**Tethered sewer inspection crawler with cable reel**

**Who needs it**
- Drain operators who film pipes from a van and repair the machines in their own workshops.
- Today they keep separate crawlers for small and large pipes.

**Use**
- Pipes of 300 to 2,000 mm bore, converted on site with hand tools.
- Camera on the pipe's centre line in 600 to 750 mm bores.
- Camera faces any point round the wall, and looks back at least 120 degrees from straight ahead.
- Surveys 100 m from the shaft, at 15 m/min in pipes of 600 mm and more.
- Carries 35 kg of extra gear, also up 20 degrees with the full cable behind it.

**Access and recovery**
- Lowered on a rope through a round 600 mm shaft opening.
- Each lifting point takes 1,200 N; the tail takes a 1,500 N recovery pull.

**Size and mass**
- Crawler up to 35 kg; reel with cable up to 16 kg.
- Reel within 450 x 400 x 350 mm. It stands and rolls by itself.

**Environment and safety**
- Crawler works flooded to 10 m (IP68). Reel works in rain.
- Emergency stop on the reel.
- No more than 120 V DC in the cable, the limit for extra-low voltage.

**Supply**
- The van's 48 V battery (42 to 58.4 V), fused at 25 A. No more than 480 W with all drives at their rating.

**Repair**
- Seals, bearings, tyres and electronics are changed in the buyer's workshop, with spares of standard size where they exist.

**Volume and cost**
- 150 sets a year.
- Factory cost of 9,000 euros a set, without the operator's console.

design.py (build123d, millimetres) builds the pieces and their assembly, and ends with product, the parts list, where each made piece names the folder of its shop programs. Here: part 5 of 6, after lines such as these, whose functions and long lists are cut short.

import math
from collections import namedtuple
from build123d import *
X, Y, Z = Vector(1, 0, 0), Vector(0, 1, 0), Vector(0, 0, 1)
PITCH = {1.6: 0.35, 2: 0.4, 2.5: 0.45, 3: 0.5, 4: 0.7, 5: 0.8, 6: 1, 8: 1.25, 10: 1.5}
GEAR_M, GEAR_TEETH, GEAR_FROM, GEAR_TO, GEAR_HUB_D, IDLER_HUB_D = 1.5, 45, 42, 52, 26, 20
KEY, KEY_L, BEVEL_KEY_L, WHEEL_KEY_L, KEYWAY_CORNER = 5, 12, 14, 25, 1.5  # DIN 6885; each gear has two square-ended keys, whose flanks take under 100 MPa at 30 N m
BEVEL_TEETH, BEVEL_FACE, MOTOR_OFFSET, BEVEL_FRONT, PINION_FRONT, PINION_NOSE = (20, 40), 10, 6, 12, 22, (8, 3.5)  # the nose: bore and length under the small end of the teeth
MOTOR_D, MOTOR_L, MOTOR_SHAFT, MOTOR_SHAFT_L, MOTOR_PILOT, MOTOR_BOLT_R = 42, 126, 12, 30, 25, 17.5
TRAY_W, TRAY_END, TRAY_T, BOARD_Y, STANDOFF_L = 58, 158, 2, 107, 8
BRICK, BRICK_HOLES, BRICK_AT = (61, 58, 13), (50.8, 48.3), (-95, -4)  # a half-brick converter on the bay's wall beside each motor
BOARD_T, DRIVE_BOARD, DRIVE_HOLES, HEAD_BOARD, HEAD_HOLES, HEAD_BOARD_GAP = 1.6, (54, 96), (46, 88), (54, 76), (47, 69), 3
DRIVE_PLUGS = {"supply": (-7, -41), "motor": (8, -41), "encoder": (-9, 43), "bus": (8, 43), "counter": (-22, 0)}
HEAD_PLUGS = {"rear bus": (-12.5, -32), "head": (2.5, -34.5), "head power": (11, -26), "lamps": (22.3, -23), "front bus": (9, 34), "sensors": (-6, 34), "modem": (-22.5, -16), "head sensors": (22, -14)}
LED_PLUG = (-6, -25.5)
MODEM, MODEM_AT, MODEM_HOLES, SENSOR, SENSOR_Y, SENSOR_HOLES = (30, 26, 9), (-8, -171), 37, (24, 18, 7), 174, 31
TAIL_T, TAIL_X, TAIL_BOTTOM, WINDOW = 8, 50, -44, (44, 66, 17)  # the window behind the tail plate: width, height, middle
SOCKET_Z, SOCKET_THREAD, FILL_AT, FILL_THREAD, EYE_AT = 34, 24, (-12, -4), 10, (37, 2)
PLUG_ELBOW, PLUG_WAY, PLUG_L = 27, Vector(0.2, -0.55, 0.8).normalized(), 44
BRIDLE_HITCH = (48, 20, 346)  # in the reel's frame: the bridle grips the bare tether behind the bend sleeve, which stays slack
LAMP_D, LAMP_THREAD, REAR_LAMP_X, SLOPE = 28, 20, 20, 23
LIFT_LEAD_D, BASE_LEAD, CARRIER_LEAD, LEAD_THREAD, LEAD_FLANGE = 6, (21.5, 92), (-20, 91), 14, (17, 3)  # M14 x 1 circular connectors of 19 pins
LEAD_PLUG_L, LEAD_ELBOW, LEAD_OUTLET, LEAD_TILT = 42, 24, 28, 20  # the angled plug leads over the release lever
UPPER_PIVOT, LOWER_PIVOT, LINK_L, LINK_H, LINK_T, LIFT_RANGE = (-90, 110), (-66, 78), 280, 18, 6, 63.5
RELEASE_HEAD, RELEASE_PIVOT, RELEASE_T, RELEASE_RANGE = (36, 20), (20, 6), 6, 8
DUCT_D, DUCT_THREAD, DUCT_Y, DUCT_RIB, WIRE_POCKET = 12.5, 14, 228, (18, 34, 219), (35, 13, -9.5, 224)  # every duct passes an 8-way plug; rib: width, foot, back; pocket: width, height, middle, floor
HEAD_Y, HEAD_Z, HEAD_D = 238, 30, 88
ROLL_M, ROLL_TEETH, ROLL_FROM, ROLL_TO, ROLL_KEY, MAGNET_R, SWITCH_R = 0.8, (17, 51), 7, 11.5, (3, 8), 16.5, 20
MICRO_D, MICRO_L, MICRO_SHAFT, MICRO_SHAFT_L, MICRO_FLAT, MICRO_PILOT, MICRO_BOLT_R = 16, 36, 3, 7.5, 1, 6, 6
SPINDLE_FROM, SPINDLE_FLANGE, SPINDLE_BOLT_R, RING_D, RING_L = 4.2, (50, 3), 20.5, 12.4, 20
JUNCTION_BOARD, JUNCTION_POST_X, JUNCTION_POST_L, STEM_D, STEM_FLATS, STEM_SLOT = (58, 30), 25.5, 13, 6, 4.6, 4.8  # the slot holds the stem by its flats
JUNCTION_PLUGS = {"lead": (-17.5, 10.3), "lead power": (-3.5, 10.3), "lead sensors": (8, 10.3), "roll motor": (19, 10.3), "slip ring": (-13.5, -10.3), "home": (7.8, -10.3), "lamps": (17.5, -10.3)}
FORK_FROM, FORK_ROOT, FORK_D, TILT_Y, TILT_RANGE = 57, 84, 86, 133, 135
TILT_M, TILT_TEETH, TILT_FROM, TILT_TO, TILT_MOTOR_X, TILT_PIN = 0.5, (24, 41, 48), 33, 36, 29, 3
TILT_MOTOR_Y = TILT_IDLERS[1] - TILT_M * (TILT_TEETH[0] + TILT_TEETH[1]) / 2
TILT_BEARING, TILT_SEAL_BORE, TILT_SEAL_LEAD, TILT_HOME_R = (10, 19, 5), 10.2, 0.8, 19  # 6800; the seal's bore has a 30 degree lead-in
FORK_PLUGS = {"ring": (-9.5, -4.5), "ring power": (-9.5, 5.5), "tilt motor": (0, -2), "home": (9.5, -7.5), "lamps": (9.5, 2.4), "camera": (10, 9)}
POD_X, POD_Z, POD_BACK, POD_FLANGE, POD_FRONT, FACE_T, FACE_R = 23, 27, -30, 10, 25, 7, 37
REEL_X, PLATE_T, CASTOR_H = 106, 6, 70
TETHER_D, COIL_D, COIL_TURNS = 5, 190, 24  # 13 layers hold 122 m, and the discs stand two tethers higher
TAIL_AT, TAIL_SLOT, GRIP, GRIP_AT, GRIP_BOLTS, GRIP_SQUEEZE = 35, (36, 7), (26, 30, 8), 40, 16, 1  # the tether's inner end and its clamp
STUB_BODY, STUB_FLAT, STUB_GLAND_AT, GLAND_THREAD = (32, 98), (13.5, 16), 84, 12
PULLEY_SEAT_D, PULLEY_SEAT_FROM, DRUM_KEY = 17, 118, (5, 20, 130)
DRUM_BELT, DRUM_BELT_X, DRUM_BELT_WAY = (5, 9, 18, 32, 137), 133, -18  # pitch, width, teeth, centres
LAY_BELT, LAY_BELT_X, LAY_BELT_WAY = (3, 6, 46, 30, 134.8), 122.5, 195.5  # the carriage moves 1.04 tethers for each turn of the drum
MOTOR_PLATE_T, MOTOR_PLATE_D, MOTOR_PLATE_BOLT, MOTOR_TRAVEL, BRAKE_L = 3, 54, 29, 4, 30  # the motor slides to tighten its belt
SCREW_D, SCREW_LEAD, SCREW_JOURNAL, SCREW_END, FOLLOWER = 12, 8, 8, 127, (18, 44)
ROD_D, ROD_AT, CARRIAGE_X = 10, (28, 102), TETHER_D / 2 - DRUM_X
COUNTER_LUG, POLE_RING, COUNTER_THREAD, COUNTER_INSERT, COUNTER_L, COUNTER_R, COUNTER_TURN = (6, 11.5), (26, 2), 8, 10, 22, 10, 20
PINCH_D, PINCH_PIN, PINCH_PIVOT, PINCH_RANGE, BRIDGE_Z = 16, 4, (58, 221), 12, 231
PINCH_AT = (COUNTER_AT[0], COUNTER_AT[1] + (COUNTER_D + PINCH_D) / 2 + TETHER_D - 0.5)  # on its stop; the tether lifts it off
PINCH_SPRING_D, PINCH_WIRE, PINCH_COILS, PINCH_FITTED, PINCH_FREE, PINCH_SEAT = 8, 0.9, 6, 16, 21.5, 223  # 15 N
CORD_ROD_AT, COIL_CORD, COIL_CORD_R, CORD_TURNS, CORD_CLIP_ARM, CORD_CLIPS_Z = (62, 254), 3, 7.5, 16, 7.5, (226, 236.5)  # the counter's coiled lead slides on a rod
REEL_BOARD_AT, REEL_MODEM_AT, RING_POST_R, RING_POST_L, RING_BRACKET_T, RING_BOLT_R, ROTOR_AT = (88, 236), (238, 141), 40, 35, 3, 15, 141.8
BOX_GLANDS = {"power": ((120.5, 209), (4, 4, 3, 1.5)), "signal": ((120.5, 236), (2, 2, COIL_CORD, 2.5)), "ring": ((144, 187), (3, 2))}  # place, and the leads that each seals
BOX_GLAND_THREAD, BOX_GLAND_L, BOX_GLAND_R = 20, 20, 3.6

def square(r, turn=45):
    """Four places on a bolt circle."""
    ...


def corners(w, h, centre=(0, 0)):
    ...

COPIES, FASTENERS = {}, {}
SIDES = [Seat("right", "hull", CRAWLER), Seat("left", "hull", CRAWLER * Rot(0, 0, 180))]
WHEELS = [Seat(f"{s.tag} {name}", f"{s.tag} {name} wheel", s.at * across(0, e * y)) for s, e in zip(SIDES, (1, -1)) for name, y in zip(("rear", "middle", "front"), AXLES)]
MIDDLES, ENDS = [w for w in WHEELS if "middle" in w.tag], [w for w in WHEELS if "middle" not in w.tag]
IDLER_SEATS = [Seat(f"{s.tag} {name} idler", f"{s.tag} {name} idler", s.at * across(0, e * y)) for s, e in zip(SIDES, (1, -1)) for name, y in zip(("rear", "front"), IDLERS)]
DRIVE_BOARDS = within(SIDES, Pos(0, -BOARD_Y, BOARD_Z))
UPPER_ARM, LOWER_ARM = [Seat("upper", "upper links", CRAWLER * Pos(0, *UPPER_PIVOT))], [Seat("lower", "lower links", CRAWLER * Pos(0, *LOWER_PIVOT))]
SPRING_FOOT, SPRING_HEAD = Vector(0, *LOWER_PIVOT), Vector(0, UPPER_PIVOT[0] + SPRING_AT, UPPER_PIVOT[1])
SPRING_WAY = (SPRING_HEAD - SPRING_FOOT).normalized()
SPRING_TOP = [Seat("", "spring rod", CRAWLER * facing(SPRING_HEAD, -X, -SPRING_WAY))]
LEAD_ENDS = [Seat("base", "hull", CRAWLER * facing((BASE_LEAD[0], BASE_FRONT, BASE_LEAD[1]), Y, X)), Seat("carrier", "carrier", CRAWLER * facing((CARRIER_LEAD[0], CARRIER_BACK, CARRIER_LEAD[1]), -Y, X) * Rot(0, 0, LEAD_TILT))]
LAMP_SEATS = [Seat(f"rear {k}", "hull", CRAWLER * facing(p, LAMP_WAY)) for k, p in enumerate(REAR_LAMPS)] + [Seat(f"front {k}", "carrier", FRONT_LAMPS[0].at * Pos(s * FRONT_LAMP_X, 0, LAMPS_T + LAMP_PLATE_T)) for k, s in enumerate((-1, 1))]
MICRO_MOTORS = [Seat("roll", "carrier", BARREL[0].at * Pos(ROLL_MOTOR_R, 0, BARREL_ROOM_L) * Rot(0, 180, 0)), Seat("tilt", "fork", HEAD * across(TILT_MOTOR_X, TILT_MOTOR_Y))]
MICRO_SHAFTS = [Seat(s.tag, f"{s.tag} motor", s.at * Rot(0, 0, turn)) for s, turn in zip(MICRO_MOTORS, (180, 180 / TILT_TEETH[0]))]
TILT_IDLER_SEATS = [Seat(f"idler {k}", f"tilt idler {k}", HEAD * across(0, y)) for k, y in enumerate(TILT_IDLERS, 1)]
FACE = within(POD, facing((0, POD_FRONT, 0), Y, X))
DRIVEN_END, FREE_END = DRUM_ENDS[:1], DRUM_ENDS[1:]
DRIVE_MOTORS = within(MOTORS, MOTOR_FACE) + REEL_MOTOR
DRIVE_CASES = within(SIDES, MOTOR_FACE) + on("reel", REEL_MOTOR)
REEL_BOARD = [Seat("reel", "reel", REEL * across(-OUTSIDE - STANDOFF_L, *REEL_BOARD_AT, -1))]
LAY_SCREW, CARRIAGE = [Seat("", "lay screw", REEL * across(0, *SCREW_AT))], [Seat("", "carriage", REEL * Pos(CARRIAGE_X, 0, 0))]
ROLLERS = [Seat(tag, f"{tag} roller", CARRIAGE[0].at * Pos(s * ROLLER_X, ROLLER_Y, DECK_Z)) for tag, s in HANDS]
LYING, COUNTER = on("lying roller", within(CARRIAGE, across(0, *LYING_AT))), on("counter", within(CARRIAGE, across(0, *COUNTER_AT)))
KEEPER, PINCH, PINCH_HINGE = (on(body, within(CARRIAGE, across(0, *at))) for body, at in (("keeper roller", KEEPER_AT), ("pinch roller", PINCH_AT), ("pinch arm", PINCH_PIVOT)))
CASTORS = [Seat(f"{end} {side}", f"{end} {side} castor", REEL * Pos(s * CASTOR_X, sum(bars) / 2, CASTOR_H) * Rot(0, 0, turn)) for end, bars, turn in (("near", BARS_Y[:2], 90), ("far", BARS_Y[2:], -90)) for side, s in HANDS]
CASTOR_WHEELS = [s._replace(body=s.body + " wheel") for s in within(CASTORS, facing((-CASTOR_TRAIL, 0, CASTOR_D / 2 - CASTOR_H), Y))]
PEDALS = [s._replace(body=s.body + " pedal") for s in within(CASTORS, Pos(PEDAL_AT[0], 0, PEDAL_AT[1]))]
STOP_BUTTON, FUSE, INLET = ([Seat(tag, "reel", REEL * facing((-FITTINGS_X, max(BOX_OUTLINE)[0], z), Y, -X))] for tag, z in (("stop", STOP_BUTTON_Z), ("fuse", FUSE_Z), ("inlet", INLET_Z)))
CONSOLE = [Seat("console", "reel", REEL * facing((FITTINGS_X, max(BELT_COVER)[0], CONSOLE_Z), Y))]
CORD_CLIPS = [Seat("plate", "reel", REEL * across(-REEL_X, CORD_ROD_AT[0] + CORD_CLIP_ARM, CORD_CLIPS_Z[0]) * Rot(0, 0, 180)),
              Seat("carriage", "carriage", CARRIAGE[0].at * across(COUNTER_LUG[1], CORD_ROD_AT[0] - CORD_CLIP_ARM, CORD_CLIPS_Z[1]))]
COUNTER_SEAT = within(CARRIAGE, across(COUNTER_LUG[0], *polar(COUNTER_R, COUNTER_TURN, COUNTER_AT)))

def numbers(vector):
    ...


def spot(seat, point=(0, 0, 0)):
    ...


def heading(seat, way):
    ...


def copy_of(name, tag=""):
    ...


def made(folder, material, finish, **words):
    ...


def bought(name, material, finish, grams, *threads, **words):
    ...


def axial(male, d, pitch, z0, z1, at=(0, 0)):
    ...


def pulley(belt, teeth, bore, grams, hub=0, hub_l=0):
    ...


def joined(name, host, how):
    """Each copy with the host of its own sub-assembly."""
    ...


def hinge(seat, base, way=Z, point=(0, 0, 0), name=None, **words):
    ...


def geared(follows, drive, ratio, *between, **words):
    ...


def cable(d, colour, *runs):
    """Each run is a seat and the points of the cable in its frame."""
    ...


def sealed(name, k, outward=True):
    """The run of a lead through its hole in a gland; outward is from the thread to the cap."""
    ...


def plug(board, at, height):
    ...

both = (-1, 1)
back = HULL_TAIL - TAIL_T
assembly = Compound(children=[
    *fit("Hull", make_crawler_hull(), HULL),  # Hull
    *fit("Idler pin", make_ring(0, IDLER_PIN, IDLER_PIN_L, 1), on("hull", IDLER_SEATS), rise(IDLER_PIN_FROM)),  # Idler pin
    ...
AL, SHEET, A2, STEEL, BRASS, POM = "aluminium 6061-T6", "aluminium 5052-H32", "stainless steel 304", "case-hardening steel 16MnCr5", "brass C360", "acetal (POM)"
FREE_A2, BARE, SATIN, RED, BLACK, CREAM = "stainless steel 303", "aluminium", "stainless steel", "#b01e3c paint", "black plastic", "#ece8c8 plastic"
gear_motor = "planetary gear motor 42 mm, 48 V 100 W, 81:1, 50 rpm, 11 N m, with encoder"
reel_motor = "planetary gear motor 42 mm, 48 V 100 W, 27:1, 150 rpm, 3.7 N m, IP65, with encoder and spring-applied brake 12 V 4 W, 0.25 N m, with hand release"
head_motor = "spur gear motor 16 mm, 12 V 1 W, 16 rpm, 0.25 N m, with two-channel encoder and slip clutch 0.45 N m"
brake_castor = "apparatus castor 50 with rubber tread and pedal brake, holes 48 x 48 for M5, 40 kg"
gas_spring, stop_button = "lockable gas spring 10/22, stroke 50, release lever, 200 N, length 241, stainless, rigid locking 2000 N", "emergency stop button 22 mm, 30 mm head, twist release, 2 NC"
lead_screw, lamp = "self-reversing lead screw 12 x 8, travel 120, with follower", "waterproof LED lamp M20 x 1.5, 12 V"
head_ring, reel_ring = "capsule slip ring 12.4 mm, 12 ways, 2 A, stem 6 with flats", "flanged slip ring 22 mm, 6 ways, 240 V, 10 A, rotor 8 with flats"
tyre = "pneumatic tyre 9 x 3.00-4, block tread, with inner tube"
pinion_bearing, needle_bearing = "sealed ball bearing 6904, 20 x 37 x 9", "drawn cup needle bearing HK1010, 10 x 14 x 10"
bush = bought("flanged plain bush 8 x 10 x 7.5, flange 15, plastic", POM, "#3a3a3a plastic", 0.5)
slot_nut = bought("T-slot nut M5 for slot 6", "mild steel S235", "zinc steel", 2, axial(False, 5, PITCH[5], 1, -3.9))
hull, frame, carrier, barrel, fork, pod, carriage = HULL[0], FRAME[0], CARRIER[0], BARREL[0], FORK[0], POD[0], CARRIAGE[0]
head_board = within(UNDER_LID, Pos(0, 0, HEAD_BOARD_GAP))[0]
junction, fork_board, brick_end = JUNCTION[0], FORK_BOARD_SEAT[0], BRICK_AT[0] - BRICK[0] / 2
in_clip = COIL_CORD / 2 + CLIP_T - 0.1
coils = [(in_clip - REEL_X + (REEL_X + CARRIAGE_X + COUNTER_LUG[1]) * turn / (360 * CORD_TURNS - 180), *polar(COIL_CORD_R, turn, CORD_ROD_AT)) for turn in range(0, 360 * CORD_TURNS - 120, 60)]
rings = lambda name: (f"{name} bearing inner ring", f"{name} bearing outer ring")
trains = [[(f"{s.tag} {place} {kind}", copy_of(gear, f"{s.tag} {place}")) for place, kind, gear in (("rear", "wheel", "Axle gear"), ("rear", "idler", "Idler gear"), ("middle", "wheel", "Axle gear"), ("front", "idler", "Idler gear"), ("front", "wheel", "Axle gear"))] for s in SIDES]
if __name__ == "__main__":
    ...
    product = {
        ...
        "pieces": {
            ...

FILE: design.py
            "Motor bracket": made("motor_bracket", AL, BARE), "Motor flange": made("motor_flange", AL, BARE), "Board tray": made("board_tray", SHEET, BARE), "Gear guard": made("gear_guard", SHEET, BARE), "Lifting lug": made("lifting_lug", A2, SATIN),
            "End axle": made("end_axle", FREE_A2, SATIN), "Middle axle": made("middle_axle", FREE_A2, SATIN), "Seal sleeve": made("seal_sleeve", "stainless steel 420", SATIN),
            "Axle gear": made("axle_gear", STEEL, "steel"), "Idler gear": made("idler_gear", STEEL, "steel"),
            "Small rim": made("small_rim", AL, BARE), "Small tyre": made("small_tyre", "rubber NR", "black rubber"), "Wheel cap": made("wheel_cap", FREE_A2, SATIN),
            "Wheel spacer": made("wheel_spacer", AL, BARE), "Rim half": made("rim_half", AL, BARE), "Inner rim half": made("inner_rim_half", AL, BARE),
            "Rear housing": made("rear_housing", AL, BARE), "Lift base": made("lift_base", AL, BARE),
            "Upper link": made("upper_link", A2, SATIN), "Lower link": made("lower_link", A2, SATIN), "Arm cover": made("arm_cover", A2, SATIN),
            "Pivot pin": made("pivot_pin", "stainless steel 420", SATIN), "Spring spacer": made("spring_spacer", AL, BARE),
            "Carrier": made("carrier", AL, BARE), "Lamp housing": made("lamp_housing", AL, BARE), "Lamp plate": made("lamp_plate", AL, BARE),
            "Barrel": made("barrel", AL, BARE), "Spindle": made("spindle", FREE_A2, SATIN), "Roll motor plate": made("roll_plate", AL, BARE),
            "Roll gear": made("roll_gear", BRASS, "brass"), "Roll pinion": made("roll_pinion", BRASS, "brass"),
            "Tilt pinion": made("tilt_pinion", BRASS, "brass"), "Tilt idler": made("tilt_idler", BRASS, "brass"),
            "Tilt gear": made("tilt_gear", FREE_A2, SATIN), "Trunnion": made("trunnion", FREE_A2, SATIN),
            "Fork": made("fork", AL, BARE), "Fork cover": made("fork_cover", AL, BARE), "Gear cover": made("gear_cover", AL, BARE), "Pod": made("pod", AL, BARE), "Face plate": made("face_plate", AL, BARE),
            "Drive board": made("drive_board", "FR4", "green plastic"), "Head board": made("head_board", "FR4", "green plastic"), "Junction board": made("junction_board", "FR4", "green plastic"), "Fork board": made("fork_board", "FR4", "green plastic"),
            "LED board": made("led_board", "FR4", "white plastic"),
            "Right plate": made("right_plate", SHEET, RED), "Left plate": made("left_plate", SHEET, RED), "Base bar": made("base_bar", "aluminium 6063-T6", BARE),
            "Top panel": made("top_panel", SHEET, "#44474c paint"), "Drum guard": made("drum_guard", SHEET, "black paint"), "Shield": made("shield", SHEET, "black paint"), "Guide rod": made("guide_rod", FREE_A2, SATIN),
            "Drum core": made("drum_core", AL, BARE), "Drum disc": made("drum_disc", SHEET, "black paint"), "Drum stub": made("drum_stub", AL, BARE), "Drive stub": made("drive_stub", AL, BARE),
            "Bearing housing": made("bearing_housing", AL, BARE), "Slip ring bracket": made("ring_bracket", SHEET, BARE), "Reel motor plate": made("motor_plate", SHEET, BARE), "Roller pin": made("roller_pin", FREE_A2, SATIN),
            "Carriage": made("carriage", "PA12", BLACK), "Side box": made("side_box", "PA12", BLACK), "Belt cover": made("belt_cover", "PA12", BLACK), "Roller post": made("roller_post", AL, "black anodised aluminium"),
            "Upright roller": made("upright_roller", POM, CREAM), "Lying roller": made("lying_roller", POM, CREAM), "Measuring wheel": made("measuring_wheel", POM, CREAM),
            "Keeper roller": made("keeper_roller", POM, CREAM), "Pinch roller": made("pinch_roller", POM, CREAM), "Pinch arm": made("pinch_arm", "PA12", BLACK), "Pinch spring": made("pinch_spring", A2, SATIN),
            "Tether clamp": made("tether_clamp", AL, BARE),
            **FASTENERS,
            **{ring: {"bought": f"BEARING {size}"} for name, size in (("Hull", 6002), ("Cover", 6003), ("Rear roll", 6804), ("Front roll", 6804), ("Tilt", 6800), ("Drum", 6804)) for ring in rings(name)},
            "Base bush": bush, "Carrier bush": bush, "Screw bush": bush, "Shield nut": slot_nut, "Castor nut": slot_nut, "Guard nut": slot_nut, "Anchor nut": slot_nut,
            "Guard washer": {"bought": "ISO7089 M5", "material": A2, "finish": SATIN},
            "Roll key": bought("parallel key DIN6885 A 3 x 3 x 8, steel C45", "steel C45", "steel", 0.5),
            "Wheel key": bought(f"parallel key DIN6885 A {KEY} x {KEY} x {WHEEL_KEY_L}, stainless", A2, SATIN, 4.1),
            "Drum key": bought("parallel key DIN6885 A 5 x 5 x 20, steel C45", "steel C45", "steel", 3.7),
            "Motor key": bought("parallel key DIN6885 A 4 x 4 x 25, steel C45", "steel C45", "steel", 3),
            "Gear key": bought(f"square-ended parallel key DIN6885 B {KEY} x {KEY} x {KEY_L}, steel C45", "steel C45", "steel", 2.4),
            "Bevel key": bought(f"square-ended parallel key DIN6885 B {KEY} x {KEY} x {BEVEL_KEY_L}, steel C45", "steel C45", "steel", 2.7),
            **{ring: bought(pinion_bearing, "bearing steel 100Cr6", "steel", grams) for name in ("Front pinion", "Rear pinion") for ring, grams in zip(rings(name), (12, 25))},
            "Duct plug": bought("taper screw plug DIN906 M14x1.5, stainless, hexagon socket 7", A2, SATIN, 10, axial(True, DUCT_THREAD, 1.5, 0, -10)),
            "Lift socket": bought("sealed bulkhead socket M14 x 1, 19 pins, 2 A, IP68, with 0.3 m of leads", A2, SATIN, 22, axial(True, LEAD_THREAD, 1, 0, -8), axial(True, LEAD_THREAD, 1, LEAD_FLANGE[1] + 9, LEAD_FLANGE[1])),
            **{name: bought(f"{end} moulded plug M14 x 1, 19 pins, IP68, on a PUR drag-chain lead 6 mm, 0.32 m between the plugs", "TPU", "black rubber", 24, axial(False, LEAD_THREAD, 1, LEAD_FLANGE[1] + 1, LEAD_FLANGE[1] + 9))
               for name, end in (("Lift lead plug", "straight"), ("Lift lead angled plug", "angled"))},
            "Idler bearing cup": bought(needle_bearing, "case-hardened sheet steel", "steel", 2.25), "Idler bearing needles": bought(needle_bearing, "bearing steel 100Cr6", "steel", 1.84),
            "Idler pin": bought("hardened and ground pin 10 h6 x 26, 60 HRC", "bearing steel 100Cr6", "steel", 15.7),
            "Axle seal": bought("rotary shaft seal 22 x 35 x 7, type DC with two opposed lips, nbr", "rubber NBR", "black rubber", 7),
            "Roll seal": bought("rotary shaft seal 25 x 35 x 7, type DC with two opposed lips, nbr", "rubber NBR", "black rubber", 6),
            "Axle circlip": bought("shaft circlip DIN 471 15 x 1, groove 14.3 x 1.1", "spring steel", "blackened steel", 0.7, flexible=True),
            "Spindle circlip": bought("shaft circlip DIN 471 20 x 1.2, groove 19 x 1.3", "spring steel", "blackened steel", 1.3, flexible=True),
            "Bevel wheel": bought("hardened bevel gear, module 1.5, 40 teeth, bore 15 with two keyways", "steel C45", "blackened steel", 120),
            "Bevel pinion": bought("hardened bevel gear, module 1.5, 20 teeth, bore 12 with keyway, hub ground 20 k6", "steel C45", "blackened steel", 55),
            "Drive motor": bought(gear_motor, "steel C45", "#303030 paint", 880, *[axial(False, 4, PITCH[4], 0, -8, p) for p in square(MOTOR_BOLT_R)]),
            "Drive motor shaft": bought(gear_motor, "steel C45", "steel", 25),
            "Reel motor": bought(reel_motor, "steel C45", "#303030 paint", 880, *[axial(False, 4, PITCH[4], 0, -8, p) for p in square(MOTOR_BOLT_R)]),
            "Reel motor shaft": bought(reel_motor, "steel C45", "steel", 25),
            "Head motor": bought(head_motor, "steel C45", "steel", 30, *[axial(False, 1.6, PITCH[1.6], 0, -3.5, (0, s * MICRO_BOLT_R)) for s in both]),
            "Head motor shaft": bought(head_motor, "steel C45", "steel", 1),
            "Clinch standoff": {"bought": f"STANDOFF M3x{STANDOFF_L}"}, "Post insert": {"bought": "INSERT M5x10"}, "Rubber pad": {"bought": "FOOT 8x2"}, "Home magnet": {"bought": "MAGNET 3x2"}, "Tilt home magnet": {"bought": "MAGNET 3x2"},
            "Fork board washer": bought("nylon washer 2.2 x 5 x 1", "PA6", "white plastic", 0.02), "Board spacer": bought("aluminium spacer 2.7 x 5 x 3", AL, BARE, 0.1), "Guard spacer": bought("aluminium spacer 3.2 x 6 x 5", AL, BARE, 0.3),
            "Junction standoff": bought("hexagon standoff M2.5 x 13, male and female", BRASS, "brass", 1.9, axial(True, 2.5, PITCH[2.5], 0, -5.5), axial(False, 2.5, PITCH[2.5], JUNCTION_POST_L, JUNCTION_POST_L - 6.5)),
            "Board standoff": bought("hexagon standoff M3 x 8, male and female", BRASS, "brass", 1.6, axial(True, 3, PITCH[3], 0, -5.5), axial(False, 3, PITCH[3], STANDOFF_L, STANDOFF_L - 6.5)),
            "Bracket standoff": bought("hexagon standoff M4 x 35, male and female", BRASS, "brass", 12, axial(True, 4, PITCH[4], 0, -5.5), axial(False, 4, PITCH[4], RING_POST_L, RING_POST_L - 6.5)),
            **dict.fromkeys(("Sealing washer", "Pod sealing washer"), bought("bonded sealing washer M4, 4.2 x 8 x 1", A2, SATIN, 0.3)),
            "Tail socket": bought("sealed bulkhead socket M24 x 1.5, 6 pins, 250 V 10 A, IP68", A2, SATIN, 70, axial(True, SOCKET_THREAD, 1.5, 0, -TAIL_T), axial(True, 28, 1.5, 14, 3)),
            "Tail plug": bought("sealed angled cable plug M28 x 1.5, 6 pins, 250 V 10 A, IP68", A2, SATIN, 160, axial(False, 28, 1.5, 3.5, 14)),
            **dict.fromkeys(("Fill valve", "Head fill valve"), bought("air fill valve M10 x 1 with cap", BRASS, "brass", 18, axial(True, FILL_THREAD, 1, 0, -TAIL_T))),
            "Eye bolt": bought("eye bolt M8 x 20, stainless", A2, SATIN, 55, axial(True, 8, PITCH[8], 0, -20)),
            "Anchor eye": bought("eye bolt M5 x 5.5 for slot nuts, stainless", A2, SATIN, 45, axial(True, 5, PITCH[5], 0, -5.5)),
            "Drum gland": bought("brass cable gland M12 x 1.5, cable 3 to 6.5 mm, IP68", BRASS, "chrome", 14, axial(True, GLAND_THREAD, 1.5, 0, -6)),
            "Rear lamp": bought(f"{lamp} 3 W", AL, BARE, 11, axial(True, LAMP_THREAD, 1.5, 0, -8)), "Rear lamp lens": bought(f"{lamp} 3 W", "PC", "#e6f01e plastic", 1.5),
            "Front lamp": bought(f"{lamp} 6 W", AL, BARE, 11, axial(True, LAMP_THREAD, 1.5, 0, -8)), "Front lamp lens": bought(f"{lamp} 6 W", "PC", "#e6f01e plastic", 1.5),
            "Rear camera": bought("waterproof camera M14 x 1, 12 V 1 W", A2, SATIN, 20, axial(True, 14, 1, 0, -8)),
            "Zoom camera": bought("camera module 1080p, 10x zoom, 12 V 3 W", "PC", BLACK, 55),
            "Sensor module": bought("inclinometer and pressure sensor module, 5 V, RS-485", "PC", BLACK, 8),
            "Modem": bought("two-wire video and data modem module, 12 V 2 W", "PC", BLACK, 14),
            **dict.fromkeys(("Home switch", "Tilt home switch"), bought("Hall switch 4 mm, 5 V", "PC", BLACK, 0.3)),
            **{name: bought(f"half-brick DC converter with leads, {rating}, base plate cooled", AL, "black anodised aluminium", grams, *[axial(False, 3, PITCH[3], 0, BRICK[2], p) for p in corners(*BRICK_HOLES)])
               for name, rating, grams in (("Step-down converter", "66 to 160 V in, 48 V out, 500 W", 110), ("Camera converter", "36 to 75 V in, 100 V surge, 12 V out, 50 W", 90))},
            "Head slip ring": bought(head_ring, "PC", BLACK, 5), "Head slip ring stem": bought(head_ring, "PC", BLACK, 1),
            "Reel slip ring": bought(reel_ring, "PC", BLACK, 20), "Reel slip ring rotor": bought(reel_ring, "PC", BLACK, 3),
            "Window": bought("sapphire window 24 x 2", "glass", "clear", 3.6), "LED optic": bought("LED lens 10 x 4.5, 60 degrees", "acrylic", "clear", 0.4),
            "Large tyre": bought(tyre, "rubber NR", "black rubber", 800), "Tyre valve": bought("rubber valve stem TR13 of the inner tube, with cap", "rubber EPDM", "black rubber", 6),
            "Gas spring tube": bought(gas_spring, A2, SATIN, 190), "Gas spring rod": bought(gas_spring, A2, "chrome", 150), "Gas spring lever": bought(gas_spring, A2, SATIN, 27),
            "Brake castor plate": bought(brake_castor, "steel DC01", "zinc steel", 86), "Brake castor fork": bought(brake_castor, "steel DC01", "zinc steel", 100),
            "Brake castor wheel": bought(brake_castor, "rubber", "#35383b rubber", 33), "Brake castor pedal": bought(brake_castor, "steel DC01", "#35383b paint", 14),
            "Tether": bought("tether cable 5 mm, 150 kg, aramid braid, 2 cores of 1 mm2 and 1 pair, 120 m", "TPU", "#f06a28 plastic", 4700),
            "Drum pulley": pulley(DRUM_BELT, DRUM_BELT[3], PULLEY_SEAT_D, 62, 30, 6), "Motor pulley": pulley(DRUM_BELT, DRUM_BELT[2], MOTOR_SHAFT, 19, 22, 6),
            "Lay pulley": pulley(LAY_BELT, LAY_BELT[3], PULLEY_SEAT_D, 9), "Screw pulley": pulley(LAY_BELT, LAY_BELT[2], SCREW_JOURNAL, 40, 18, 5),
            "Drum belt": bought("timing belt GT3 400-5M-9", "rubber CR", "black rubber", 15), "Lay belt": bought("timing belt GT3 384-3M-6", "rubber CR", "black rubber", 6),
            "Reversing screw": bought(lead_screw, A2, SATIN, 190), "Screw follower": bought(lead_screw, "phosphor bronze", "bronze", 50),
            "Counter": bought("two-channel Hall sensor M8 x 1, 22 long, IP68, 5 V, with coiled lead", "PA6", BLACK, 4, axial(True, COUNTER_THREAD, 1, COUNTER_L, 0)),

            "Counter nut": bought("panel nut M8 x 1, 13 across flats", "PA6", BLACK, 0.5, axial(False, COUNTER_THREAD, 1, 0, 4)),
            "Counter insert": bought("knurled heat-set insert M8 x 1, 10 across, 5.5 long", BRASS, "brass", 1.3, axial(False, COUNTER_THREAD, 1, 0, COUNTER_LUG[1] - COUNTER_LUG[0])),
            "Pole ring": bought("plastic-bonded ferrite encoder ring 26 x 14 x 2, 16 poles on its face", "ferrite", "#3a3a3a plastic", 2.7),
            "Strip brush": bought("nylon strip brush 36 high on a flat back 12 x 3, cut 194 long, black", "PA6", BLACK, 14),
            "Stop button": bought(stop_button, "PA6", "yellow plastic", 14, axial(True, 22, 1.5, 0, -13)), "Stop button head": bought(stop_button, "PA6", "red plastic", 9),
            "Stop button nut": bought(stop_button, "PA6", "grey plastic", 4, axial(False, 22, 1.5, -8, -2)), "Stop button contacts": bought(stop_button, "PA6", "grey plastic", 28),
            "Fuse holder": bought("sealed panel fuse holder M16 x 1, 30 A, with fuse 6.3 x 32, T 25 A, 125 V DC", "PA6", BLACK, 18, axial(True, 16, 1, 0, -12)),
            "Fuse holder nut": bought("panel nut M16 x 1", BRASS, "chrome", 2.8, axial(False, 16, 1, 0, 3)),
            "Supply socket": bought("circular power connector, 2 male pins, panel M20 x 1.5, front mount, 250 V, 30 A, IP67", BRASS, "chrome", 45, axial(True, 20, 1.5, 0, -12)),
            "Supply socket nut": bought("panel nut M20 x 1.5", BRASS, "chrome", 4.7, axial(False, 20, 1.5, 0, 3)),
            "Console socket": bought("circular connector M12 A, 5 pins, panel, front mount, 60 V, 4 A", BRASS, "chrome", 21, axial(True, 16, 1.5, 0, -15)),
            "Socket nut": bought("panel nut M16 x 1.5", BRASS, "chrome", 2.8, axial(False, 16, 1.5, 0, 3)),
            **{name: bought(f"brass cable gland M20 x 1.5, IP68, slit insert with holes of {', '.join(map(str, leads))} mm", BRASS, "chrome", 32, axial(True, BOX_GLAND_THREAD, 1.5, 0, -PLATE_T))
               for name, (_, leads) in zip(("Power gland", "Signal gland", "Slip ring gland"), BOX_GLANDS.values())},
            **dict.fromkeys(("Box gasket", "Belt cover gasket"), bought("self-adhesive closed-cell foam tape 3 x 2", "foam", "black rubber", 0.4)),
            "Step-up converter": bought("potted isolated DC converter with leads, 36 to 75 V in (100 V surge), 114 V out within 5%, 800 W, IP67, with insulation monitor", AL, "black anodised aluminium", 490),
            "Stop relay": bought("sealed power relay with leads, coil 48 V 1.5 W, 30 A at 60 V DC, IP67", "PA6", BLACK, 45),
            "Hand crank": bought("hand crank 100 mm, hexagon 10, with turning grip", "mild steel S235", "blackened steel", 230),
            "Crank clip": bought("spring tool clip for 12 mm bar, M4, stainless", "stainless spring steel 301", SATIN, 2.5, flexible=True),
            "Cable clip": bought("nylon P-clip 6 mm, 10 wide, M4, black", "PA6", BLACK, 0.6, flexible=True),
            "Cord clip": bought("nylon P-clip 3 mm, 10 wide, M4, black", "PA6", BLACK, 0.4, flexible=True),
        },
        "bodies": {body: [c.name for copies in COPIES.values() for c in copies if c.body == body] for body in dict.fromkeys(c.body for copies in COPIES.values() for c in copies)},
        # Screws without a lock nut go in with medium thread locker, and the duct plug, the drum's bearing housings, the reel motor's plate and the screws through the side plates with sealant. The lips of the sealing washers and the seal under the flange of each socket, valve, gland, lamp and the rear camera are left out
        "joins": [j for name, host, how in (
            ("Idler pin", "Hull", "press"), ("Idler bearing cup", "Idler gear", "press"), ("Axle seal", "Side cover", "press"), ("Clinch standoff", "Board tray", "press"),
            ("Hull bearing inner ring", "End axle", "press"), ("Hull bearing inner ring", "Middle axle", "press"), ("Cover bearing inner ring", "End axle", "press"), ("Cover bearing inner ring", "Middle axle", "press"),
            ("Front pinion bearing inner ring", "Bevel pinion", "press"), ("Rear pinion bearing inner ring", "Bevel pinion", "press"), ("Axle circlip", "Middle axle", "snap"), ("Spindle circlip", "Spindle", "snap"), ("Small tyre", "Small rim", "glue"),
            ("Base bush", "Lift base", "press"), ("Carrier bush", "Carrier", "press"), ("Rubber pad", "Lid", "glue"),
            ("Roll seal", "Barrel", "press"), ("Home magnet", "Roll gear", "glue"), ("Home switch", "Barrel", "glue"), ("Head slip ring", "Spindle", "glue"),
            ("Rear roll bearing outer ring", "Barrel", "press"), ("Front roll bearing outer ring", "Barrel", "press"), ("Tilt bearing inner ring", "Tilt gear", "press"), ("Tilt bearing inner ring", "Trunnion", "press"),
            ("Roll pinion", "Head motor shaft", "glue"), ("Tilt pinion", "Head motor shaft", "glue"), ("Tilt home magnet", "Pod", "glue"), ("Tilt home switch", "Fork", "glue"), ("Tilt idler pin", "Fork", "press"), ("Tilt stop pin", "Gear cover", "press"),
            ("Window", "Face plate", "glue"), ("LED optic", "Face plate", "glue"),
            ("Drum bearing inner ring", "Drum stub", "press"), ("Drum bearing inner ring", "Drive stub", "press"), ("Box gasket", "Left plate", "glue"), ("Belt cover gasket", "Right plate", "glue"),
            ("Hand crank", "Crank clip", "clamp"), ("Keeper pin", "Carriage", "press"), ("Pinch arm pin", "Carriage", "press"), ("Pinch roller pin", "Pinch arm", "glue"),
            ("Screw follower", "Carriage", "glue"), ("Roller pin", "Carriage", "press"), ("Counter axle", "Carriage", "press"), ("Pole ring", "Measuring wheel", "press"),
            ("Post insert", "Carriage", "press"), ("Counter insert", "Carriage", "press"),  # their knurls are melted in
            ("Tyre valve", "Rim half", "press"),  # the valve grows from the inner tube, whose air presses it into the rim's hole
        ) for j in joined(name, host, how)] + [[c.name, "Left plate-1" if k else "Right plate-1", "press"] for k, c in enumerate(COPIES["Screw bush"])],
        "joints": [
            *[hinge(s, "hull", Z if s.tag.startswith("right") else -Z, (0, 0, GEAR_FROM)) for s in WHEELS + IDLER_SEATS],
            *[hinge(s, case.body) for s, case in zip(DRIVE_MOTORS + MICRO_SHAFTS, DRIVE_CASES + MICRO_MOTORS)],
            # The lift is set by hand for each pipe: the lever opens the gas spring's valve, and let go, the spring is a rigid strut
            hinge(LOWER_ARM[0], "hull", X, name="lift", range=[0, LIFT_RANGE], holds_by=["Gas spring tube-1", "Gas spring rod-1"], after={"release lever": RELEASE_RANGE}),
            hinge(UPPER_ARM[0], "hull", X),
            hinge(carrier, "lower links", X, (0, LOWER_PIVOT[0] + LINK_L, LOWER_PIVOT[1])),
            hinge(hull._replace(body="spring tube"), "lower links", X, SPRING_FOOT),
            {"name": "gas spring", "type": "slide", "on": "spring tube", "moves": "spring rod", "at": spot(hull, SPRING_HEAD), "axis": numbers(SPRING_WAY), "range": [0, 42]},  # the part of its stroke that the lift uses
            hinge(SPRING_TOP[0]._replace(body="release lever"), "spring rod", Z, (*RELEASE_PIVOT, 0), range=[0, RELEASE_RANGE], holds_by="hand"),  # the gas pushes the valve pin, and so the lever, back
            hinge(fork, "carrier", Y, name="head roll"),
            hinge(pod, "fork", X, name="head tilt", range=[-TILT_RANGE, TILT_RANGE]),
            *[hinge(s, "fork", point=(0, 0, TILT_FROM)) for s in TILT_IDLER_SEATS],
            {"name": "reel stays", "type": "slide", "on": "hull", "moves": "reel", "at": spot(frame), "axis": [0, -1, 0], "range": [0, 400], "loose": True},  # nothing but the tether joins the two: the reel stays on the road while the crawler drives 120 m
            hinge(DRIVEN_END[0], "reel"), hinge(LAY_SCREW[0], "reel"),
            {"name": "traverse", "type": "slide", "on": "reel", "moves": "carriage", "at": spot(carriage, (0, *ROD_AT)), "axis": heading(frame, X), "range": [0, -2 * CARRIAGE_X]},
            *[hinge(s, "carriage") for s in ROLLERS + LYING + COUNTER + KEEPER],
            hinge(PINCH_HINGE[0], "carriage", -Z, range=[0, PINCH_RANGE]), hinge(PINCH[0], "pinch arm"),
            *[hinge(s, "reel") for s in CASTORS],
            *[hinge(wheel, s.body) for wheel, s in zip(CASTOR_WHEELS, CASTORS)],
            # Four braked rubber wheels hold the reel against 80 N with its drum full and 53 N with the tether paid out. Its board reads the motor's current in line and knows the layer from the counter:
            # it limits the pull to 45 N on the full drum, falling to 35 N on the inner layer, and stops a drum that turns no more; for more pull, the reel is tied back by its anchor eye
            *[hinge(pedal, s.body, -Y, range=[0, 15], holds_by=[copy_of("Brake castor fork", s.tag), copy_of("Brake castor pedal", s.tag)]) for pedal, s in zip(PEDALS, CASTORS)],
            {"name": "stop button", "type": "slide", "on": "reel", "moves": "stop button", "at": spot(STOP_BUTTON[0]), "axis": heading(STOP_BUTTON[0], -Z), "range": [0, 5], "holds_by": ["Stop button-1", "Stop button head-1"]},
        ],
        "stops": [{"joint": "lift", "at": 0, "between": ["Carrier-1", "Rubber pad-1"]}, {"joint": "lift", "at": LIFT_RANGE, "between": ["Lower link-1", "Lift base-1"]},
                  *[{"joint": "pinch arm", "at": at, "between": ["Pinch arm-1", "Carriage-1"]} for at in (0, PINCH_RANGE)]],
        "springs": [{"copy": "Pinch spring-1", "from": ["pinch arm", spot(carriage, (0, PINCH_AT[0], PINCH_SEAT))], "to": ["carriage", spot(carriage, (0, PINCH_AT[0], PINCH_SEAT + PINCH_FITTED))]}],
        "loops": [{"between": ["carrier", "upper links"], "at": spot(UPPER_ARM[0], (0, LINK_L, 0)), "axis": [1, 0, 0]},
                  {"between": ["spring rod", "upper links"], "at": spot(hull, SPRING_HEAD), "axis": [1, 0, 0]}],
        "couples": [
            *[geared(b[0], a[0], -1, b[1], a[1]) for train in trains for a, b in zip(train, train[1:])],
            *[geared(f"{s.tag} motor", f"{s.tag} middle wheel", e * BEVEL_TEETH[1] / BEVEL_TEETH[0], copy_of("Bevel pinion", s.tag), copy_of("Bevel wheel", s.tag)) for s, e in zip(SIDES, (1, -1))],
            geared("roll motor", "head roll", ROLL_TEETH[1] / ROLL_TEETH[0], "Roll pinion-1", "Roll gear-1"),
            geared("tilt idler 1", "head tilt", -TILT_TEETH[2] / TILT_TEETH[1], "Tilt idler-1", "Tilt gear-1"),
            geared("tilt idler 2", "tilt idler 1", -1, "Tilt idler-2", "Tilt idler-1"),
            geared("tilt motor", "tilt idler 2", -TILT_TEETH[1] / TILT_TEETH[0], "Tilt pinion-1", "Tilt idler-2"),
            {"follows": "reel motor", "drive": "drum", "between": ["Motor pulley-1", "Drum pulley-1"], "belt": "Drum belt-1"},
            {"follows": "lay screw", "drive": "drum", "between": ["Screw pulley-1", "Lay pulley-1"], "belt": "Lay belt-1"},
            geared("traverse", "lay screw", SCREW_LEAD / 360, "Screw follower-1", "Reversing screw-1", unit=True),  # one run; at each end the follower changes to the other groove and runs back
        ],
        "rolls": {"along": [0, 1, 0], "wheels": [[s.body, copy_of("Large tyre", s.tag)] for s in ENDS]},
        "drives": [
            *[{"joint": f"{s.tag} rear wheel", "by": [copy_of("Drive motor", s.tag), copy_of("Drive motor shaft", s.tag)], "rated": 19, "peak": 30, "speed": 150} for s in SIDES],  # for the three axles of a side together
            {"joint": "head roll", "by": ["Head motor-1", "Head motor shaft-1"], "rated": 0.7, "peak": 1.2, "speed": 32},
            {"joint": "head tilt", "by": ["Head motor-2", "Head motor shaft-2"], "rated": 0.42, "peak": 0.75, "speed": 48},
            {"joint": "drum", "by": ["Reel motor-1", "Reel motor shaft-1"], "rated": 4.3, "peak": 10, "speed": 505, "brake": True},  # the peak is what the motor could give: the controller allows 4.3 N m. It winds the tether only: the crawler is lowered on ropes by its tail's eye and its lugs, and hauled out by hand if it is dead
        ],
        "tools": [{"on": "Face plate-1", "at": spot(FACE[0], (0, 0, FACE_T)), "payload_kg": 0}],  # the head carries nothing but its camera; the crawler's 35 kg need a saddle over the lid, which is still to be worked out
        # Supply: 48 V (42 to 58.4 V), 25 A from a battery or mains unit outside, to the reel's supply socket and its fuse, on wires of 2.5 mm2; all drives take 10 A at their rating, and 19 A at their peak (22 A at 42 V).
        # The stop button's two contacts lie in the coil of the stop relay, which cuts every drive and lets the drum's brake fall in; the boards start with their bridges off.
        # Reel's 48 V rail: stop relay to the reel's drive board and the step-up converter.
        # 114 V rail, 7 A, earth-free: step-up converter, slip ring, tether, tail socket, step-down converter. At the crawler's rated 290 W the tether's 4.2 ohms carry 3.1 A and take 13 V;
        # at its peak of 467 W they carry 5.6 A, the step-up gives 640 W, and 90 V arrive.
        # Crawler's 48 V rail, 10.4 A: step-down converter to the two drive boards and the camera converter in the hull. Each board has a 6.3 A fuse and a suppressor that stands off 60 V, and brakes in its bridge as its rail rises.
        # Crawler's 12 V rail, 4.2 A: camera converter to the head board's rear bus plug and its 3.5 A fuse, for modem, cameras, lamps and head motors (2.5 A).
        # 12 V rail of each drive board, 1 A: its own converter, for the gate drivers; the reel's also feeds its modem and the drum's brake (0.6 A in all).
        # 5 V rail, 0.1 A: a regulator on each drive and head board, for its controller, encoders, home switches and sensors.
        # Wheel and drum motors (2.6 A, limited at 4.5 A for 10 s): the bridge of their own drive board; their encoders, the drum's brake and the counter go to the same board, which stops the drum with three turns left on it.
        # Roll and tilt motors (0.1 A, limited at 0.5 A), their encoders and home switches, front lamps, LED board, zoom camera and the head's pressure sensor: the head board, by the lift lead and the junction board;
        # what turns with the fork, through the head's slip ring.
        # Rear lamps and sensor module: the head board. Rear camera: the hull's modem. Video and commands: modem, tether pair, modem, console socket; the zoom's commands ride on its video pair.
        "cables": [
            cable(TETHER_D, "#f06a28", (frame, (CARRIAGE_X, 135, 248.5), (CARRIAGE_X, 100, 227)), (carriage, (0, 66, 205.5), (0, 50, 197), (0, 39, 194.5), (0, 28, 192.5), (0, 12, 186), (0, -8, 174)),
                  (frame, (-83, -34, 150), (-128, -55, 136), (-171, -60, 135), (-221, -55, 171), (-243, -35, 246), (-225, -10, 314), (-181, 10, 351), (-115, 25, 369), (-31, 30, 368),
                   BRIDLE_HITCH, (94, -6, 305), (109, -26, 250), (87, -44, 229), (58, -44, 250), (45, -30, 282))),
            cable(14, "#e8d2c0", (frame, (45, -30, 282), (46, -2, 310), (57, 60, 324), (74, 170, 318), (87, 300, 281)),  # the tether's bend sleeve
                  (hull, (30, -310, 130), *[Vector(0, back - PLUG_ELBOW, SOCKET_Z) + PLUG_WAY * k for k in (PLUG_L + 30, PLUG_L)])),
            cable(6, "#f06a28", (hull, (EYE_AT[0], back - 22, EYE_AT[1]), (33, -270, 42), (27, -340, 84), (18, -420, 128)),  # the bridle, which takes the pull off the plug; a knot sets its length
                  (frame, (38, 232, 272), (26, 193, 283), (17, 158, 286), (21, 140, 285), (32, 149, 288), (36, 175, 291), (26, 185, 293), (18, 170, 296), (22, 143, 299), (34, 100, 313), BRIDLE_HITCH)),
            cable(3, "red", (hull, (-4, -196, 31), (-9, -184, 27), (-20, -168, 13), (-24, -150, 6), (-24, brick_end, 6))),
            *[cable(3, "red", (s, (-24, brick_end, 18), (-24, -150, 18), (-21, -166, 22), (-14, -173, 31), (-9, -168, 38), (-8, -160, 39)), plug(board, DRIVE_PLUGS["supply"], 3)) for s, board in zip(SIDES, DRIVE_BOARDS)],
            cable(2.5, "red", (hull, (25, -brick_end, 12), (25, 150, 12), (26, 169, 19), (26, 175, 32), (26.5, 165, 43), (27.5, 140, 45), (27.5, 60, 43), (27.5, -30, 40), (27.5, -47, 40), (25.5, -54, 41.5), (20.5, -57, 45), (15.5, -54, 48.5), (13.5, -47, 50)), plug(head_board, HEAD_PLUGS["rear bus"], 3)),
            cable(3, "red", (hull, (-25, brick_end, 12), (-25, -150, 12), (-26, -169, 19), (-26, -175, 32), (-26.5, -165, 43), (-27, -140, 45), (-27, -60, 43), (-27, 60, 43), (-27, 145, 45), (-22, 168, 44), (-6, 177, 41), (7, 166, 39)), plug(DRIVE_BOARDS[1], DRIVE_PLUGS["supply"], 3)),
            *[cable(2.5, "black", plug(board, DRIVE_PLUGS["motor"], 3), (s, (8, -160, 38), (8, -169, 31), (7, -170, 17))) for s, board in zip(SIDES, DRIVE_BOARDS)],
            *[cable(2, "grey", plug(board, DRIVE_PLUGS["encoder"], 3), (s, (-9, -64, 44), (-12, -72, 50), (-13, -90, 49.5), (-13, -150, 49.5), (-12, -168, 44), (-3, -175, 29), (2, -175, 16.5))) for s, board in zip(SIDES, DRIVE_BOARDS)],
            *[cable(2, "blue", plug(board, DRIVE_PLUGS["bus"], 3), (s, (8, -63, 44), (11, -56, 45), (13, -44, 38.5), (20, -20, 36.5), (22, 24, 36.5), (13, 34, 36.5), (4, 24, 36.5), (3, -30, 37), (1, -44, 39), (1, -54, 44), (5, -55, 51), (x, -46, 51.5)),
                    plug(head_board, HEAD_PLUGS[name], 2)) for s, board, name, x in zip(SIDES, DRIVE_BOARDS, ("rear bus", "front bus"), (12, 9))],  # their loops let the lid stand beside the hull to be plugged
            cable(2, "blue", (hull, (4, -196, 38), (13, -187, 45), (21, -179, 56), (21.5, -178, 68), (17, -178, 80), (7, -177, 83), (0, -176, 75))),
            cable(2, "blue", (hull, (0, -166, 75), (7, -165, 83), (17, -165, 80), (21.5, -165, 68), (22, -164, 56), (26, -150, 48), (27, -120, 47), (27, -60, 46), (24, -32, 43)), plug(head_board, HEAD_PLUGS["modem"], 6)),
            cable(2, "grey", (hull, (-16, -178, 86), (-16, -176, 86), (-11, -167, 88), (0, -168, 91), (9, -183, 92), (21, -183, 92), (26, -171, 92), (19, -158, 92), (0, -157, 91), (-13, -160, 85), (-16, -161, 75))),  # its loop lets the rear housing be lifted to plug the camera
            cable(2, "grey", plug(head_board, HEAD_PLUGS["sensors"], 2), (hull, (5, 46, 51), (0, 72, 54), (0, 140, 54), (0, SENSOR_Y - SENSOR[1] / 2, 54))),
            *[cable(1.5, "yellow", plug(head_board, HEAD_PLUGS["lamps"], 6), (hull, (-20, -33, 44.5), (-17, -48, 48), (x / 4 - 5, -72, 55), (x / 4 - 5, -98, 55), (x / 2 - 4, -112, 63), (0.9 * x, -114, 80), (x, -112, 95), (x, -118, 103)), (lamp_seat, (0, 0, -8)))
              for x, lamp_seat in zip((-REAR_LAMP_X, REAR_LAMP_X), LAMP_SEATS)],
            cable(2, "black", plug(head_board, HEAD_PLUGS["head"], 2), (hull, (-2.5, -48, 51), (-2, -62, 52.5))),
            cable(2, "black", plug(head_board, HEAD_PLUGS["head power"], 5), (hull, (-11, -29, 44.5), (-9, -38, 44.5), (-5, -50, 49), (-2, -62, 52.5))),
            cable(1.5, "black", plug(head_board, HEAD_PLUGS["head sensors"], 5), (hull, (-20, -15, 43.5), (-15, -24, 42), (-10, -44, 44), (-2, -62, 52.5))),
            cable(5, "black", (hull, (-2, -62, 52.5), (-6, -78, 53.5), (-9, -95, 53.5), (-5, -108, 55), (5, -113, 63), (14, -115, 76), (20, -111, 88), (21.5, -102, 92), (21.5, -90, 92)), (LEAD_ENDS[0], (0, 0, -8))),
            cable(LIFT_LEAD_D, "black", (LEAD_ENDS[0], (0, 0, LEAD_PLUG_L), (0, 0, LEAD_PLUG_L + 2)),  # the lift lead of 19 cores is plugged at both ends; its loop on the lid draws out as the lift rises
                  (LOWER_ARM[0], (29, 119.5, -8.5), (16, 133, -7.5), (-17, 134, -8), (-29.5, 146.5, -8), (-28.5, 168.5, 1), (-13, 177, 9), (20, 176, -0.5), (30.5, 190, -8), (27.5, 213.5, -6)),
                  (carrier, (28.5, 164.5, 90.5), (21, 170.5, 99)), (LEAD_ENDS[1], (LEAD_OUTLET + 2, 0, LEAD_ELBOW), (LEAD_OUTLET, 0, LEAD_ELBOW))),
            *[cable(d, "black", (LEAD_ENDS[1], (0, 0, -8)), (carrier, (-20, 218, 91), (-17, 227, 91.5), (-9, 229, 91.5), (x - 2, 227.5, 88), (x, 226.5, 80), (x, 227, 56), *end), plug(junction, JUNCTION_PLUGS[name], 5))
              for d, x, name, end in ((2, -2.2, "lead", [(-4, 228.5, 47), (-10, 229, 43), (-15.5, 230, 41)]), (2, 0, "lead power", [(-1, 227.5, 46), (-3, 229.5, 41.5)]), (1.2, 2, "lead sensors", [(4, 228.5, 45), (7, 230.5, 41)]))],
            *[cable(1.5, "yellow", plug(junction, JUNCTION_PLUGS["lamps"], 5), (carrier, (17, 230, 23), (11, 230, 36), (3, 231, 45), (s, 232, 52), (s, 232, 84), (s, 234, 89.5), (s, 238, 92), (s, 246, 93), (s * 6, 251, 96), (s * 14, 252, 99), (s * 20, 255, 99))) for s in both],
            cable(1.5, "grey", plug(junction, JUNCTION_PLUGS["roll motor"], 5), (carrier, (17, 231.5, 43.5), (14, 235, 46.4), (11, 241, 46.6), (10, 243.3, 49.5), (9, 247, 51.5), (8.5, 253, 50.8), (8, 262, 51.5), (7.5, 276, 52), (6, 283, 53))),
            cable(1, "grey", plug(junction, JUNCTION_PLUGS["home"], 5), (carrier, (7, 231.5, 16.5), (6, 235, 13.7), (4, 241, 13.4), (3, 243.5, 8.5), (2, 247, 6.5), (0.5, 251, 8), (0, 253, 10))),
            cable(1.5, "black", plug(junction, JUNCTION_PLUGS["slip ring"], 5), (carrier, (-10, 229.5, 22), (-2, 230, 28), (0, 234, HEAD_Z), (0, HEAD_Y - 1, HEAD_Z))),
            *[cable(1.5, "black", (fork, (0, SPINDLE_FROM + RING_L, z), (0, 55, z), (-4, 64, z), (-13, 70, z), (-27, 72, z), (-33.5, 77, 2 * z), (-34.2, 82, 2.4 * z)), plug(fork_board, FORK_PLUGS[name], 1.5)) for name, z in (("ring", 2), ("ring power", -2))],
            cable(1.2, "grey", (fork, (-7, TILT_MOTOR_Y, 0), (-27, 75, 0), (-34.5, 79, 0), (-36.3, 86, -0.5), (-36.3, 91, -2), (-35.5, 94.5, -6), (-34.3, 97.5, -4)), plug(fork_board, FORK_PLUGS["tilt motor"], 1.5)),
            cable(1, "grey", plug(fork_board, FORK_PLUGS["home"], 1.5), (fork, (-34.3, 114, 7.5), (-35.3, 117.5, 4.5), (-35.8, 116, 1), (-34, TILT_Y - TILT_HOME_R, 0))),
            *[cable(1.2, colour, plug(fork_board, FORK_PLUGS[name], 1.2), (fork, (-34, 117, -7 + 3 * z), (-34.5, 125, -10 + z), (-35, 134, -10.7 + z), (-35.4, 141.5 - z, -6 + z), (-35.6, 140 - z, -z), (-35, 135, -z), (-30, TILT_Y, -z)),  # a slack loop takes up the tilt
                    (pod, (-18, 0, -z), *end)) for name, colour, z, end in (("camera", "blue", -0.7, [(-14, 0, 0), (-11, 0, -1)]), ("lamps", "yellow", 0.7, [(-13.5, 2, 1), (-12.8, 7, 7), (-11, 15, 14), (-8, 19.3, 19), (LED_PLUG[0], POD_FRONT - BOARD_T - 4, -LED_PLUG[1])]))],
            cable(4, "red", (INLET[0], (0, 3.5, -19)), (frame, (-153, 103, 200), (-155, 88, 204), (-154, 82, 214), (-151, 87, 223)), (FUSE[0], (0, 0, -40))),
            cable(4, "red", (FUSE[0], (-6.5, 0, -22)), (frame, (-133, 118, 221), (-122, 122.5, 213)), sealed("power", 0), (frame, (-76, 123, 207), (-73, 122, 196), (-80, 119, 180), (-86, 118, 164))),
            cable(4, "black", (INLET[0], (0, -3.5, -19)), (frame, (-147, 108, 193), (-138, 105, 197), (-131, 112, 206), (-122, 118, 211)), sealed("power", 1),
                  (frame, (-75, 117, 208), (-71, 117, 195), (-74, 122, 160), (-78, 130, 126), (-82, 140, 114), (-83, 152, 112))),
            cable(1.5, "red", (FUSE[0], (6.5, 0, -22)), (frame, (-162, 108, 225), (-163, 92, 228), (-160, 80, 233), (-156, 80, 241)), (STOP_BUTTON[0], (5, -12, -47))),
            cable(1.5, "red", (STOP_BUTTON[0], (5, 12, -47)), (frame, (-157, 76, 266), (-160, 68, 248), (-148, 76, 222), (-140, 104, 211), (-131, 120, 206), (-121, 123, 206.5)), sealed("power", 3), (frame, (-80, 124, 203), (-80, 126, 195), (-92, 126, 178), (-96, 126, 164))),
            cable(3, "red", (frame, (-92, 110, 164), (-88, 111, 178), (-79, 114, 193), (-79, 117, 202)), sealed("power", 2, False), (frame, (-121, 118.5, 205), (-130, 115, 194), (-135, 106, 183), (-131, 97, 180.5), (-126, 96, 185)), plug(REEL_BOARD[0], DRIVE_PLUGS["supply"], 4)),
            cable(4, "red", (frame, (-93, 122, 136), (-93, 125, 126), (-93, 136, 120), (-93, 152, 120))),
            cable(3, "red", (frame, (-90, 152, 130), (-90, 144, 136), (-92, 143, 160), (-98, 132, 186), (-101, 108, 196), (-102, 93, 212),
                             (-103, 89, 226), (-103.2, 88, 240), (-102, 88, 252), (-93, 88, 263), (-76, 88, 265), (76, 88, 265), (93, 88, 263), (102, 88, 252), (103.2, 88, 240), (103, 91, 226), (97, 124, 202), (98, 142, 191.5)),
                  sealed("ring", 0), (frame, (146, 147, 188), (159, 153, 182), (160, 166, 173), (160, 173, 169))),
            cable(2.5, "black", plug(REEL_BOARD[0], DRIVE_PLUGS["motor"], 4), (frame, (-128, 80, 181), (-137, 80, 182), (-138, 88, 200), (-137, 106, 222), (-130, 120, 231), (-121, 123, 233.4)), sealed("signal", 3),
                  (frame, (-79, 128, 232), (-83, 140, 226), (-101, 162, 213), (-103.2, 180, 212), (-103, 205, 210), (-103.2, 253, 179), (-103.2, 262, 168), (-103, 271, 157), (-102, 294, 137), (-90, 308, 131), (-62, 315, 132)), (DRIVE_CASES[2], (0, 12, -MOTOR_L - BRAKE_L))),
            cable(2, "grey", plug(REEL_BOARD[0], DRIVE_PLUGS["encoder"], 3), (frame, (-133, 99, 275), (-133, 106, 260), (-130, 118, 244), (-121, 123, 239)), sealed("signal", 0),
                  (frame, (-78, 128, 237), (-81, 141, 229), (-98, 162, 214), (-100.4, 180, 212), (-100, 205, 210), (-100.4, 253, 179), (-100.4, 262, 168), (-100, 271, 156), (-100, 290, 124), (-90, 303, 112), (-62, 308, 109)), (DRIVE_CASES[2], (0, -12, -MOTOR_L - BRAKE_L))),
            cable(2, "blue", plug(REEL_BOARD[0], DRIVE_PLUGS["bus"], 3), (frame, (-134, 82, 274), (-136, 96, 260), (-136.5, 112, 243), (-122, 118, 239)), sealed("signal", 1),
                  (frame, (-79, 114, 237), (-82, 105, 229), (-94, 95, 224), (-100, 89.5, 231), (-100.5, 89, 240), (-99, 90, 251), (-91, 91, 260), (-76, 91, 263), (76, 91, 263), (91, 91, 260), (99, 89, 251), (100.4, 88, 240), (100, 90, 226), (96, 121, 198), (98, 137, 186.5)),
                  sealed("ring", 1), (frame, (141, 142, 188), (140, 151, 200), (126, 178, 209), (119, 208, 207), (118, 232, 180), (117, 238, 154))),
            cable(2, "blue", (frame, (160, 192, 159), (158, 204, 156), (144, 226, 148), (130, 237, 143), (121, 238, 141))),
            cable(2, "blue", (frame, (121, 246, 138), (132, 251, 137), (146, 274, 128), (150, 318, 116)), (CONSOLE[0], (0, 0, -19))),
            cable(COIL_CORD, "black", plug(REEL_BOARD[0], DRIVE_PLUGS["counter"], 3), (frame, (-131, 111, 234), (-132, 116, 231), (-123, 118, 233)), sealed("signal", 2), (frame, (-78, 114, 230), (-79, 104, 220), (-92, 85, 209), (-102, 72, 211)),
                  (CORD_CLIPS[0], (0, 6, in_clip), (0, -6, in_clip)), (frame, *coils[:-2]), (carriage, *[(x - CARRIAGE_X, y, z) for x, y, z in coils[-2:]]),  # the counter's coiled lead is gripped at both ends
                  (CORD_CLIPS[1], (0, 6, in_clip), (0, -6, in_clip)), (carriage, (17, 54, 212), (32, 51, 192), (38, 49, 180), (34, 48.5, 172.5)), (COUNTER_SEAT[0], (0, 0, COUNTER_L))),
            cable(TETHER_D, "#f06a28", (DRIVEN_END[0], (TAIL_AT, 57, 68), (TAIL_AT - 1, 64, 69), (28, 76, 72), (15, 81, 77), (3, 72, 82), (0, 54, STUB_GLAND_AT), (0, 34, STUB_GLAND_AT), (0, 8, STUB_GLAND_AT))),
            cable(2.5, "#f06a28", (DRIVEN_END[0], (0, 8, STUB_GLAND_AT), (0, 2.5, STUB_GLAND_AT + 1.5), (0, -1, STUB_GLAND_AT + 8), (0, 0, STUB_GLAND_AT + 20), (0, 0, ROTOR_AT))),
        ],
